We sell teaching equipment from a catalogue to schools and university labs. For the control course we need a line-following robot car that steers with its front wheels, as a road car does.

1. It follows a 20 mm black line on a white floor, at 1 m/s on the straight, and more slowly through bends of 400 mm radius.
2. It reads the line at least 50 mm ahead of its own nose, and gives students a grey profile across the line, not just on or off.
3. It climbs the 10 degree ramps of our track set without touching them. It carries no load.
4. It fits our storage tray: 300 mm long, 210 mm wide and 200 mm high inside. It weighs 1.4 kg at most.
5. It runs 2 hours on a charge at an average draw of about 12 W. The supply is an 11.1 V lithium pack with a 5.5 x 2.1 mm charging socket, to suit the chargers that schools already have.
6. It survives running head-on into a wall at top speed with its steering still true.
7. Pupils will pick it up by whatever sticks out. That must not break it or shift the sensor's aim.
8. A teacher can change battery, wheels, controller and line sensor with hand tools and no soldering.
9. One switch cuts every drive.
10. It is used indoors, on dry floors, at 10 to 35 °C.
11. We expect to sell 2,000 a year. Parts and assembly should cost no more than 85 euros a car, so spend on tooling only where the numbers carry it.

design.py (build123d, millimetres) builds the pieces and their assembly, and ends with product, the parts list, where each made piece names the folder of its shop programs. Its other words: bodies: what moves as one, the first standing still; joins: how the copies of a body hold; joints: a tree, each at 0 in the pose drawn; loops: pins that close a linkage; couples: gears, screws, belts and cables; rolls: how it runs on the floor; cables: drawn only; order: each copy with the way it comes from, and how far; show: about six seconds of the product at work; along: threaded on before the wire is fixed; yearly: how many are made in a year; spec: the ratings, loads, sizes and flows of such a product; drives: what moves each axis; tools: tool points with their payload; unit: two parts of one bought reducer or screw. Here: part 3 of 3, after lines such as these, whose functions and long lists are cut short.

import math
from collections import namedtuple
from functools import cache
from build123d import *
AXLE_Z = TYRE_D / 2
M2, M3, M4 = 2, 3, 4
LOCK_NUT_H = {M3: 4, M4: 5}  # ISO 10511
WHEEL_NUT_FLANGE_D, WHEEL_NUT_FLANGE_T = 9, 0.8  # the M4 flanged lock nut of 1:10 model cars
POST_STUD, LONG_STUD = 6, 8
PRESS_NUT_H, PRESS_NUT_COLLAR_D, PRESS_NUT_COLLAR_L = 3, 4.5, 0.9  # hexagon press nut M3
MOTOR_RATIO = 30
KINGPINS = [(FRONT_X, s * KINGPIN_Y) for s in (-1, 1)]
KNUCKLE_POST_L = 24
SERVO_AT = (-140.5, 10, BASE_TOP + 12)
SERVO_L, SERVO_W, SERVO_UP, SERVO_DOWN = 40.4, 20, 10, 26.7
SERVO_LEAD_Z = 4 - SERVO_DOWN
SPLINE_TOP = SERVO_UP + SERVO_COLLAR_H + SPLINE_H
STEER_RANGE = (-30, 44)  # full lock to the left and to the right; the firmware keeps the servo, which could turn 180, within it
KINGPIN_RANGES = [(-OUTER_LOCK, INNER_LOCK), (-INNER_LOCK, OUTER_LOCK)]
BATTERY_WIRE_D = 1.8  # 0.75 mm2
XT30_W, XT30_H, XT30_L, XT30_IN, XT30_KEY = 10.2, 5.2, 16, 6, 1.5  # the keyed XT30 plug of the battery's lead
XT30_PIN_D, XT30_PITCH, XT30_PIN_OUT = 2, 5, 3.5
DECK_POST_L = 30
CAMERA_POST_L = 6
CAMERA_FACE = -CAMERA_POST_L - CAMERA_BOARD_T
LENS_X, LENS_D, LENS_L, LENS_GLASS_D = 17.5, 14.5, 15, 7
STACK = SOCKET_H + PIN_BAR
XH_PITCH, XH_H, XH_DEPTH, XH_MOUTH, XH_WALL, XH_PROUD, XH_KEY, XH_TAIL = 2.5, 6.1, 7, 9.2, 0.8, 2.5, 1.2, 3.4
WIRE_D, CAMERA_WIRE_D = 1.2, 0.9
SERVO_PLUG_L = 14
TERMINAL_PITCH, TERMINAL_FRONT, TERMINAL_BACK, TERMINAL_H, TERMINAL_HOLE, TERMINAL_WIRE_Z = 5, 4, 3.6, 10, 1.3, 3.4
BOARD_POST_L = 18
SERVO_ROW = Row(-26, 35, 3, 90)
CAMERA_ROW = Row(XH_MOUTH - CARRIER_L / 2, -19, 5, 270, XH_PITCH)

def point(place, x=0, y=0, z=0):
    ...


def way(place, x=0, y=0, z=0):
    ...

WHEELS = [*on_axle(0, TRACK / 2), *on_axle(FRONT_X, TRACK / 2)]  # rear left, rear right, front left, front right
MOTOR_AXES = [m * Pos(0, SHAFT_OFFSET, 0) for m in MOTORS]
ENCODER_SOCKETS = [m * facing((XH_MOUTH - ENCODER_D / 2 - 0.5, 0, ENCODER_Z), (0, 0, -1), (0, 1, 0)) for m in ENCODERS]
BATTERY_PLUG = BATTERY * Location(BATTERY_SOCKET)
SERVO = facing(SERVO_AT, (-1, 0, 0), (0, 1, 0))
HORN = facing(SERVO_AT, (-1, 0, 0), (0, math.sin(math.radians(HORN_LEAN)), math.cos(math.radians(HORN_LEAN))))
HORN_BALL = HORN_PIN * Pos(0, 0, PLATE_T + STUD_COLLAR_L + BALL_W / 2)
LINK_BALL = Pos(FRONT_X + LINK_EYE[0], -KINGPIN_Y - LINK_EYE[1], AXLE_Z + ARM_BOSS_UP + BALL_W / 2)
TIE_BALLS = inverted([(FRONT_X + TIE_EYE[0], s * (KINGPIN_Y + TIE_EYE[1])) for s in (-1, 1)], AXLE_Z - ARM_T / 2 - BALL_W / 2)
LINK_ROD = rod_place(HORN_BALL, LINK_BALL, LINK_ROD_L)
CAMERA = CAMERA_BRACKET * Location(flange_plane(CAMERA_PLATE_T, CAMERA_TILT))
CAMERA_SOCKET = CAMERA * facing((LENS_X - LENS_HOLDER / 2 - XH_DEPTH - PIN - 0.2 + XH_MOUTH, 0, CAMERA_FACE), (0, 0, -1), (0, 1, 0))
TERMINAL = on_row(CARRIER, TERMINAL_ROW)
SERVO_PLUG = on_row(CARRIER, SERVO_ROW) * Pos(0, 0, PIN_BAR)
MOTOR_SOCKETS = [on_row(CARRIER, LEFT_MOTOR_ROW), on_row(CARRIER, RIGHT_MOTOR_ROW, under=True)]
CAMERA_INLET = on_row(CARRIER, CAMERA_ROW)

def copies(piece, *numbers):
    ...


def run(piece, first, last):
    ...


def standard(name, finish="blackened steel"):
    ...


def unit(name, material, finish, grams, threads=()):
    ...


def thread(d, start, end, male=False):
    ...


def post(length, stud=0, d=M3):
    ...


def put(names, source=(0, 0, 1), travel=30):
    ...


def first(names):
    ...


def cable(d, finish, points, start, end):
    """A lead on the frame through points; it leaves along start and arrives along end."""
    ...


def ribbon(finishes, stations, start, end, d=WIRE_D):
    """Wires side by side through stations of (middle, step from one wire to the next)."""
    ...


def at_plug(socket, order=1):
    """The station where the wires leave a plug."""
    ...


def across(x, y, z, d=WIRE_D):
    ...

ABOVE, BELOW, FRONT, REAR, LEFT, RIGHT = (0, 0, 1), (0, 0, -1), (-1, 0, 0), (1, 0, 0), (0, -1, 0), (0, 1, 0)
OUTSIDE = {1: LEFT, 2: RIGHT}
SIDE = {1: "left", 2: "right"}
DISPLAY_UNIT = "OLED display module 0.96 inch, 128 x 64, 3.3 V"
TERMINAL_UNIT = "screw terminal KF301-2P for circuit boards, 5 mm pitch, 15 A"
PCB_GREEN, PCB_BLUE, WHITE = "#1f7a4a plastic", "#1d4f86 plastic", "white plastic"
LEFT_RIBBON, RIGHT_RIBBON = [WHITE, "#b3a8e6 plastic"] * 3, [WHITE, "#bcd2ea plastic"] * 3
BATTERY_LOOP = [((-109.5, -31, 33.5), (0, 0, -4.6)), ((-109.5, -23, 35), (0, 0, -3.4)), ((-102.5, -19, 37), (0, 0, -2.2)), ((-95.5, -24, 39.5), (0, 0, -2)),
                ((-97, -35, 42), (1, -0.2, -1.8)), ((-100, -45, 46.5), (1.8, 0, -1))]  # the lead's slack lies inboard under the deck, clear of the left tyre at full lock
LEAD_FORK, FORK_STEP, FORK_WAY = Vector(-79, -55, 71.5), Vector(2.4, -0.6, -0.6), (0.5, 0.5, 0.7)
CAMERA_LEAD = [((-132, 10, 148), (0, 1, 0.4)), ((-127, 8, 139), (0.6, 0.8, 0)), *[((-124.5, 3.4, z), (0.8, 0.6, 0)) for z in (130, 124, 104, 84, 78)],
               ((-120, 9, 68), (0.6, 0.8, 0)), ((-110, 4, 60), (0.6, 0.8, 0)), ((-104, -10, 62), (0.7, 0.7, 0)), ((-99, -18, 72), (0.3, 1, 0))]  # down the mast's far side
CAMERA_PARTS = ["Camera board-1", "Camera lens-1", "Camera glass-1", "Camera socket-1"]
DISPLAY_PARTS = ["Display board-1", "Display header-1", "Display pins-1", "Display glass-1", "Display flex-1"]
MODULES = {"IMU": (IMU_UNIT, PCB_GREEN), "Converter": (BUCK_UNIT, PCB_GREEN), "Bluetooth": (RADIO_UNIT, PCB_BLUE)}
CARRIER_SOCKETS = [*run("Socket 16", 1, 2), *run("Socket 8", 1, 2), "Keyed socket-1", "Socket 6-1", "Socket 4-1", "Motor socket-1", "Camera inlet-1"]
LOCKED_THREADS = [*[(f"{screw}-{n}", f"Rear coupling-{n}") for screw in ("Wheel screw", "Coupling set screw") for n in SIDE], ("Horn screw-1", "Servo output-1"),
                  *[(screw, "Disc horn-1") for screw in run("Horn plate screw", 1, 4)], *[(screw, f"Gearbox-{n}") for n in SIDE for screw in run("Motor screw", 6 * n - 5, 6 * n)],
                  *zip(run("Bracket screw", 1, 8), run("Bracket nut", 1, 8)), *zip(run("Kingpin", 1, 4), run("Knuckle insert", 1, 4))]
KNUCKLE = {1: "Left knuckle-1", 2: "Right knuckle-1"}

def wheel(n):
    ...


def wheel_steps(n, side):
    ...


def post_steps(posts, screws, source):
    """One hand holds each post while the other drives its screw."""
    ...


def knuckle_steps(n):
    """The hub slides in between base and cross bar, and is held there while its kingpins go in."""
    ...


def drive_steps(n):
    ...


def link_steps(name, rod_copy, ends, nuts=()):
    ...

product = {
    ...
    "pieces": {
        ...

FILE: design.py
        "Display glass": unit(DISPLAY_UNIT, "glass", "#56627c plastic", 1.8),
        "Display flex": unit(DISPLAY_UNIT, "polyimide", "#8a6420 plastic", 0.1),
        **{f"{name} board": unit(sold_as, "FR4", colour, 1.2) for name, (sold_as, colour) in MODULES.items()},
        **{f"{name} chips": unit(sold_as, "epoxy", "black plastic", 0.4) for name, (sold_as, _) in MODULES.items()},
        **{f"{name} pins": unit(sold_as, "brass, tinned", "tin", 0.45) for name, (sold_as, _) in MODULES.items()},
        **{f"Socket {n}": unit(f"socket strip, {n} ways in one row, 2.54 mm, 3 A", "pbt, glass-filled", "black plastic", 0.05 * n) for n in (4, 6, 8, 16)},
        "Keyed socket": unit("socket strip, 8 ways in one row, the first plugged, 2.54 mm, 3 A", "pbt, glass-filled", "black plastic", 0.4),
        "Core header bar": unit("pin strip, 16 ways in one row, 2.54 mm, 3 A", "pbt", "black plastic", 0.3),
        "Core header pins": unit("pin strip, 16 ways in one row, 2.54 mm, 3 A", "brass, tinned", "tin", 0.6),
        "Driver header bar": unit("pin strip, 8 ways in one row, 2.54 mm, 3 A", "pbt", "black plastic", 0.15),
        "Driver pins": unit("pin strip, 8 ways in one row, 2.54 mm, 3 A", "brass, tinned", "tin", 0.3),
        "Logic header bar": unit("pin strip, 7 ways in one row, 2.54 mm, 3 A", "pbt", "black plastic", 0.13),
        "Logic pins": unit("pin strip, 7 ways in one row, 2.54 mm, 3 A", "brass, tinned", "tin", 0.26),
        "Servo header bar": unit("pin strip, 3 ways in one row, 2.54 mm, 3 A", "pbt", "black plastic", 0.1),
        "Servo header pins": unit("pin strip, 3 ways in one row, 2.54 mm, 3 A", "brass, tinned", "tin", 0.1),
        "Servo plug": unit("servo plug JR, 3 poles, 3 A", "pa66", "black plastic", 0.5),
        "Motor socket": unit("JST XH socket, 6 poles, side entry, 3 A", "pa66", WHITE, 0.7),
        "Motor plug": unit("JST XH plug, 6 poles, 3 A", "pa66", WHITE, 0.6),
        "Camera inlet": unit("JST XH socket, 5 poles, side entry, 3 A", "pa66", WHITE, 0.6),
        "Camera plug": unit("JST XH plug, 5 poles, 3 A", "pa66", WHITE, 0.5),
        "Terminal housing": unit(TERMINAL_UNIT, "pa66", "#1c62c8 plastic", 0.5),
        "Terminal clamps": unit(TERMINAL_UNIT, "brass, tinned", "tin", 1.2),

        "Knuckle post": post(KNUCKLE_POST_L),
        "Front deck post": post(DECK_POST_L, LONG_STUD),
        "Rear deck post": post(DECK_POST_L),
        "Front board post": post(BOARD_POST_L),
        "Board post": post(BOARD_POST_L, POST_STUD),
        "Camera post": post(CAMERA_POST_L, POST_STUD),
        "Display post": post(STACK, d=M2),
        "Bumper sleeve": unit("spacer sleeve 3.2 x 5 x 18, brass", "brass", "brass", 1.8),
        "Bracket nut": unit("hexagon press nut M3, 5.5 across flats, knurled collar for a 4.5 hole", "steel", "blackened steel", 0.5,
                            [thread(M3, (0, 0, PRESS_NUT_H), (0, 0, -PRESS_NUT_COLLAR_L))]),
        **{name: standard("ISO7380 M3x5") for name in ("Servo foot screw", "Horn plate screw")},
        **{name: standard("ISO7380 M3x6") for name in ("Post screw", "Cross bar screw", "Servo screw", "Horn screw")},
        **{name: standard("ISO7380 M3x8") for name in ("Bracket screw", "Flange screw", "Deck screw")},
        **{name: standard("ISO4032 M3") for name in ("Deck nut", "Tie rod nut", "Flange nut", "Camera nut")},
        **{name: standard("ISO7089 M3", "nickel") for name in ("Bumper washer", "Servo washer")},
        "Ball screw": standard("ISO7380 M3x12"),
        "Horn nut": standard("ISO10511 M3"),
        "Display screw": standard("ISO7045 M2x5", "nickel"),
        "Camera screw": standard("ISO7045 M3x5", "nickel"),
        "Motor screw": standard("ISO7045 M3x5", "nickel"),
        "Board screw": standard("ISO7045 M3x6", "nickel"),
        "Bumper screw": standard("ISO7045 M3x25", "nickel"),
        "Bumper nut": standard("ISO10511 M3", "nickel"),
        "Wheel screw": standard("ISO7045 M4x6", "nickel"),
        "Wheel nut": unit("flanged wheel nut M4 with nylon locking ring, 7 across flats", "steel", "nickel", 1.2, [thread(M4, (0, 0, 0), (0, 0, WHEEL_NUT_FLANGE_T + LOCK_NUT_H[M4]))]),
        "Wheel washer": standard("ISO7089 M4", "nickel"),
        "Mast screw": standard("ISO7045 M3x4", "nickel"),
        "Mast set screw": standard("ISO4026 M3x3"),
        "Coupling set screw": standard("ISO4026 M3x4"),
    },
    "bodies": {
        "frame": ["Base plate-1"],
        **{f"{SIDE[n]} rear wheel": [*wheel(n), f"Motor shaft-{n}", f"Rear coupling-{n}", f"Coupling set screw-{n}", f"Wheel washer-{n}", f"Wheel screw-{n}"] for n in SIDE},
        **{f"{SIDE[n]} rotor": [f"Motor rotor-{n}"] for n in SIDE},
        "horn": ["Servo output-1", "Disc horn-1", "Horn screw-1", "Horn plate-1", *run("Horn plate screw", 1, 4), "Horn ball stud-1", "Horn nut-1"],
        "link": ["Link rod-1", "Horn ball end-1", "Ball end-1"],
        "left knuckle": [KNUCKLE[1], *copies("Knuckle insert", 1, 3), *copies("Kingpin", 1, 3), *run("Bearing outer ring", 1, 2), *run("Ball", 1, 2), *run("Ball screw", 1, 2)],
        "right knuckle": [KNUCKLE[2], *copies("Knuckle insert", 2, 4), *copies("Kingpin", 2, 4), *run("Bearing outer ring", 3, 4), "Ball-3", "Ball screw-3"],
        "tie rod": ["Tie rod-1", *run("Tie rod nut", 1, 2), *run("Ball end", 2, 3)],
        **{f"{SIDE[n]} front wheel": [*wheel(n + 2), f"Stub axle-{n}", *run("Bearing inner ring", 2 * n - 1, 2 * n), f"Cross pin-{n}", f"Front hexagon-{n}", f"Wheel nut-{n}"] for n in SIDE},
    },
    "joins": [
        *[[f"Tyre-{n}", f"Rim-{n}", "glue"] for n in range(1, 5)],
        *[[f"Bearing outer ring-{k}", KNUCKLE[(k + 1) // 2], "press"] for k in range(1, 5)],
        *[[f"Knuckle insert-{k}", KNUCKLE[n], "press"] for n in SIDE for k in (n, n + 2)],
        *[[name, "Base plate-1", "press"] for name in run("Bracket nut", 1, 8)],
        *[[pad, name, "glue"] for pad in run("Battery tape", 1, 2) for name in ("Base plate-1", "Battery-1")],
        ["Lead tape-1", "Mast rod-1", "glue"],
        # Screws that turn or shake in metal carry a dry locking patch, which a driver undoes
        *[[screw, nut, "glue"] for screw, nut in LOCKED_THREADS],
        *[[name, "Carrier board-1", "solder"] for name in (*CARRIER_SOCKETS, "Motor socket-2", "Servo header pins-1", "Terminal clamps-1")],
        *[[name, "Core board-1", "solder"] for name in ("Socket 6-2", *run("Core header pins", 1, 2))],
        *[[name, "Driver board-1", "solder"] for name in ("Driver pins-1", "Logic pins-1")],
        # Pins and plugs are held by their sprung contacts and come out by hand
        *[[f"Core header pins-{n}", f"Socket 16-{n}", "press"] for n in (1, 2)],
        ["Driver pins-1", "Socket 8-1", "press"], ["Logic pins-1", "Keyed socket-1", "press"], ["IMU pins-1", "Socket 8-2", "press"], ["Battery plug-1", "Battery-1", "press"],
        ["Converter pins-1", "Socket 4-1", "press"], ["Bluetooth pins-1", "Socket 6-1", "press"], ["Display pins-1", "Socket 6-2", "press"],
        *[[f"Motor plug-{n}", f"Motor socket-{n}", "press"] for n in SIDE],
        *[[f"Motor plug-{n + 2}", f"Encoder socket-{n}", "press"] for n in SIDE],
        ["Camera plug-1", "Camera inlet-1", "press"], ["Camera plug-2", "Camera socket-1", "press"], ["Servo plug-1", "Servo header pins-1", "press"],
    ],

    "joints": [
        *[{"name": f"{SIDE[n]} rear wheel", "type": "hinge", "on": "frame", "moves": f"{SIDE[n]} rear wheel", "at": WHEELS[n - 1].position, "axis": LEFT} for n in SIDE],
        *[{"name": f"{SIDE[n]} rotor", "type": "hinge", "on": "frame", "moves": f"{SIDE[n]} rotor", "at": MOTOR_AXES[n - 1].position, "axis": LEFT} for n in SIDE],
        {"name": "steering", "type": "hinge", "on": "frame", "moves": "horn", "at": point(HORN, z=SPLINE_TOP), "axis": FRONT, "range": STEER_RANGE},
        {"name": "link", "type": "ball", "on": "horn", "moves": "link", "at": HORN_BALL.position, "axis": way(LINK_ROD, z=1)},
        *[{"name": f"{SIDE[n]} kingpin", "type": "hinge", "on": "frame", "moves": f"{SIDE[n]} knuckle", "at": [*KINGPINS[n - 1], AXLE_Z], "axis": ABOVE, "range": KINGPIN_RANGES[n - 1]} for n in SIDE],
        {"name": "tie rod", "type": "hinge", "on": "left knuckle", "moves": "tie rod", "at": TIE_BALLS[0].position, "axis": ABOVE},
        *[{"name": f"{SIDE[n]} front wheel", "type": "hinge", "on": f"{SIDE[n]} knuckle", "moves": f"{SIDE[n]} front wheel", "at": WHEELS[n + 1].position, "axis": LEFT} for n in SIDE],
    ],
    "loops": [
        {"between": ["link", "left knuckle"], "type": "ball", "at": LINK_BALL.position, "axis": ABOVE},
        {"between": ["tie rod", "right knuckle"], "at": TIE_BALLS[1].position, "axis": ABOVE},
    ],
    "couples": [{"follows": f"{SIDE[n]} rotor", "drive": f"{SIDE[n]} rear wheel", "ratio": MOTOR_RATIO, "between": [f"Motor rotor-{n}", f"Motor shaft-{n}"], "unit": True} for n in SIDE],
    "drives": [
        *[{"joint": f"{SIDE[n]} rear wheel", "by": [f"Gearbox-{n}", f"Motor shaft-{n}"], "rated": 0.1, "peak": 0.44, "speed": 366 * 6} for n in SIDE],
        {"joint": "steering", "by": ["Servo case-1", "Servo output-1"], "rated": 0.34, "peak": 1.03, "speed": 300},
    ],
    "tools": [{"on": "Camera lens-1", "at": point(CAMERA, LENS_X, 0, CAMERA_FACE - LENS_L), "payload_kg": 0}],
    "rolls": {"along": FRONT, "wheels": [["left rear wheel", "Tyre-1"], ["right rear wheel", "Tyre-2"], ["left front wheel", "Tyre-3"], ["right front wheel", "Tyre-4"]]},
    # Rails:
    #   11.1 V (12.6 full), 1.1 A running, 7 A with both motors and the servo stalled: battery (8 A) -> keyed plug -> black lead -> screw terminal -> 7 A fuse
    #     -> two transistors back to back (12 A), which block a reversed lead and are worked by the power switch; it cuts every drive
    #   5 V, 3 A: step-down module, for the servo alone (2 A stalled)
    #   5 V, 0.15 A: regulator on the carrier, for the inertial and Bluetooth modules and the core board; a diode ahead of it keeps USB power off the drives
    #   3.3 V, 0.08 A: regulator on the core board, for controller, display, camera and encoders
    # Left and right motor (0.36 A rated, 3 A stalled) and encoder: driver channels A and B and two timer inputs each, by a six-wire ribbon each
    #   Each channel gives 2 A steady and 3.8 A peak, cuts off above that or when hot, and has a 3 A supply pin and a 3 A ground pin of its own
    #   The controller reads the motors' current, ramps them through a reversal, and stops them when a wheel stays blocked
    # Servo: a timer output, by its three-wire lead. Camera: an analogue input, clock and start, by a five-wire ribbon
    "cables": [
        *ribbon(LEFT_RIBBON, [at_plug(MOTOR_SOCKETS[0]), ((-17.5, -4.5, 71), (0.4, 1.8, 0)), ((-16.5, -15, 63), across(0.8, 0.6, -0.2)), ((-19, -30, 57), across(1, 0.2, -0.2)),
                              ((-21.3, -39, 48), across(0.7, 0, -0.7)), ((-26, -35, 38), across(0.8, 0.3, -0.5)), ((-31, -22, 38), across(0.3, 0, -1)), ((-29, -11, 42), (-0.2, 0, -1.7)),
                              at_plug(ENCODER_SOCKETS[0], -1)], REAR, way(ENCODER_SOCKETS[0], y=1)),
        *ribbon(RIGHT_RIBBON, [at_plug(MOTOR_SOCKETS[1], -1), ((-35, -1, 66.5), (0, 2.2, 0)), ((-25, 2, 64), (-0.3, 1.8, 0)), ((-19.5, 9, 53), across(0, 1, 0)), ((-20, 14, 37), across(0, 1, 0)), ((-13, 17, 24.5), across(0, 1, 0)),
                               ((1, 18, 21), across(0, 1, 0)), ((15, 18, 24.5), across(0, 1, 0)), ((26, 17, 29), across(0.3, 0.9, 0.2)), ((32.5, 12.5, 36.5), across(0.6, 0.5, 0.6)), ((28, 8, 43), (0.4, 0.1, 1.8)),
                               at_plug(ENCODER_SOCKETS[1])], REAR, way(ENCODER_SOCKETS[1], y=1)),
        *ribbon(["#5a3218 plastic", "#d0281c plastic", "#ee8a1e plastic"],
                [(point(SERVO, SERVO_L / 2 - SERVO_AT[1] + 2, 0, SERVO_LEAD_Z), across(0, 0, 1)), ((-115, 29, 33), across(0, 0, 1)), ((-110, 26, 41), across(0, 0, 1)), ((-116, 12, 43), across(0, 0, 1)),
                 ((-122, -14, 43), across(0, 0, 1)), ((-131, -28, 45.5), across(0, 0, 1)), ((-129, -37, 45.5), across(0, 0, 1)), ((-119, -37, 45.5), across(0, 0, 1)), ((-107, -20, 45.5), across(0, 0, 1)),
                 ((-99, 20, 45.5), across(0, 0, 1)), ((-95, 44, 45), across(1, 0, 1)), ((-94, 52, 54), across(1, 0, 0)), ((-95, 44, 72), across(0.6, 0.8, 0)), ((-95.5, 36.5, 87.5), (0, 1.5, 0)),
                 ((-89.7, 35, 93.6), (0, 2, 0)), (point(SERVO_PLUG, z=SERVO_PLUG_L), (0, SERVO_ROW.pitch, 0))], RIGHT, BELOW),
        *ribbon(["black rubber"] * 2, [(point(BATTERY_PLUG, z=XT30_L - XT30_IN), (0, 0, -XT30_PITCH)), *BATTERY_LOOP, ((-97, -52, 53), (1.3, 0.6, -1.3)),
                                       ((-87, -54.5, 63), (1.5, 0, -1.2)), (LEAD_FORK, FORK_STEP)], FRONT, FORK_WAY, BATTERY_WIRE_D),  # plus, from the upper pole to the terminal's front clamp, then minus
        *[cable(2.4, "#d8261c plastic", [LEAD_FORK + FORK_STEP * s, point(TERMINAL, s * TERMINAL_PITCH, -TERMINAL_FRONT + 2, TERMINAL_WIRE_Z)], FORK_WAY, RIGHT)
          for s in (-0.5, 0.5)],  # each core's end in its sleeve
        *ribbon([WHITE] * CAMERA_ROW.count,
                [at_plug(CAMERA_SOCKET, -1), ((-138, 3, 148), (-0.8, 1.3, 0)), *[(p, across(*step, CAMERA_WIRE_D)) for p, step in CAMERA_LEAD], at_plug(CAMERA_INLET, -1)],
                way(CAMERA_SOCKET, y=-1), REAR, CAMERA_WIRE_D),
    ],
    "order": [
        first("Base plate-1"), put(run("Bracket nut", 1, 8)),
        link_steps("link", "Link rod-1", (0, 1)),
        {"group": "horn arm", "steps": [first("Horn plate-1"), put("@link", FRONT), put("Horn nut-1", REAR)]},
        {"group": "servo", "steps": [
            first(["Servo case-1", "Servo output-1"]), *[put(f"Servo bracket-{n}", OUTSIDE[n]) for n in SIDE], put(run("Servo washer", 1, 4), FRONT), put(run("Servo screw", 1, 4), FRONT),
            put("Disc horn-1", FRONT), put("Horn screw-1", FRONT), put("@horn arm", FRONT), put(run("Horn plate screw", 1, 4), FRONT)]},
        put("@servo"), put(run("Servo foot screw", 1, 4), BELOW),
        {"group": "bridge", "steps": [first("Cross bar-1"), *post_steps(run("Knuckle post", 1, 4), run("Cross bar screw", 1, 4), BELOW)]},
        put("@bridge"), put(run("Post screw", 1, 4), BELOW),
        *post_steps(run("Front deck post", 1, 2) + run("Rear deck post", 1, 2), run("Post screw", 5, 8), ABOVE),
        *knuckle_steps(1), *knuckle_steps(2), put("Ball screw-1"),
        link_steps("tie rod", "Tie rod-1", (2, 3), run("Tie rod nut", 1, 2)), {"put": ["@tie rod"], "path": [[0, 0, -1], [0, -150, 0]]}, put(run("Ball screw", 2, 3), BELOW),
        put("Bumper-1"), put(run("Bumper sleeve", 1, 2)), put(run("Bumper washer", 1, 2)), put(run("Bumper screw", 1, 2)), put(run("Bumper nut", 1, 2), BELOW),
        *drive_steps(1), *drive_steps(2), *[put(f"Motor plug-{n + 2}", way(ENCODER_SOCKETS[n - 1], y=-1), 12) for n in SIDE],
        put(run("Battery tape", 1, 2)),
        {"group": "deck", "steps": [
            first("Deck-1"), put("Mast flange-1"), put(run("Flange screw", 1, 4)), put(run("Flange nut", 1, 4), BELOW),
            *post_steps(run("Front board post", 1, 2), run("Deck screw", 1, 2), ABOVE)]},
        put("@deck"), put(run("Deck nut", 1, 2)), put(run("Board post", 1, 2)),
        {"group": "camera head", "steps": [
            first("Camera bracket-1"), put("Mast flange-2", BELOW), put(run("Flange screw", 5, 8)), put(run("Flange nut", 5, 8), BELOW),
            put(run("Camera post", 1, 2), way(CAMERA, z=-1)), put(run("Camera nut", 1, 2), way(CAMERA, z=1)),
            put(CAMERA_PARTS, way(CAMERA, z=-1)), put(run("Camera screw", 1, 2), way(CAMERA, z=-1)), put("Camera plug-2", way(CAMERA_SOCKET, y=-1), 8)]},
        put("Mast rod-1"), put("Mast screw-1", RIGHT, 10), put("Mast screw-2", LEFT, 10),
        put("@camera head"), put("Mast set screw-1", RIGHT, 10), put("Mast set screw-2", LEFT, 10), put("Lead tape-1", (-0.6, 0.8, 0), 10),
        {"group": "carrier", "steps": [
            first("Carrier board-1"), put(CARRIER_SOCKETS), put("Motor socket-2", BELOW), put(["Servo header bar-1", "Servo header pins-1"]), put(["Terminal housing-1", "Terminal clamps-1"]),
            put("Motor plug-1", REAR), {"put": ["Motor plug-2"], "path": [[XH_DEPTH, 0, 0], [0, 0, -20]]}, put("Camera plug-1", FRONT)]},
        put("@carrier"), put(run("Board screw", 1, 4)),
        {"group": "core", "steps": [
            first("Core board-1"), *[put([f"Core header bar-{n}", f"Core header pins-{n}"], BELOW) for n in (1, 2)], put("Socket 6-2"),
            put("Display post-1"), put("Display screw-1", BELOW), put(DISPLAY_PARTS), put("Display screw-2")]},
        {"group": "driver", "steps": [first("Driver board-1"), *[put([f"{strip} header bar-1", f"{strip} pins-1"], BELOW) for strip in ("Driver", "Logic")]]},
        put("@core"), put("@driver"), *[put([f"{name} {part}-1" for part in ("board", "chips", "pins")]) for name in MODULES], put("Servo plug-1"),
        *wheel_steps(1, 1), put("Wheel washer-1", LEFT), put("Wheel screw-1", LEFT), *wheel_steps(2, 2), put("Wheel washer-2", RIGHT), put("Wheel screw-2", RIGHT),
        *wheel_steps(3, 1), put("Wheel nut-1", LEFT), *wheel_steps(4, 2), put("Wheel nut-2", RIGHT),
        {"put": ["Battery-1"], "path": [[0, 0, 2], [0, -140, 0]]}, put(["Battery plug-1", *run("Battery plug pin", 1, 2)], FRONT, 12),
    ],
    "show": [
        {"move": {"roll": 120}, "seconds": 1},
        {"move": {"roll": 200, "steering": STEER_RANGE[0]}, "seconds": 1.2},
        {"move": {"roll": 340, "steering": STEER_RANGE[1]}, "seconds": 1.8},
        {"move": {"roll": 420, "steering": 0}, "seconds": 1.2},
        {"move": {"roll": 540}, "seconds": 1},
    ],
    "spec": {"size": [268, 182, 179], "grams": 1200, "volts": 11.1, "watts": 12, "run_hours": 2},
}
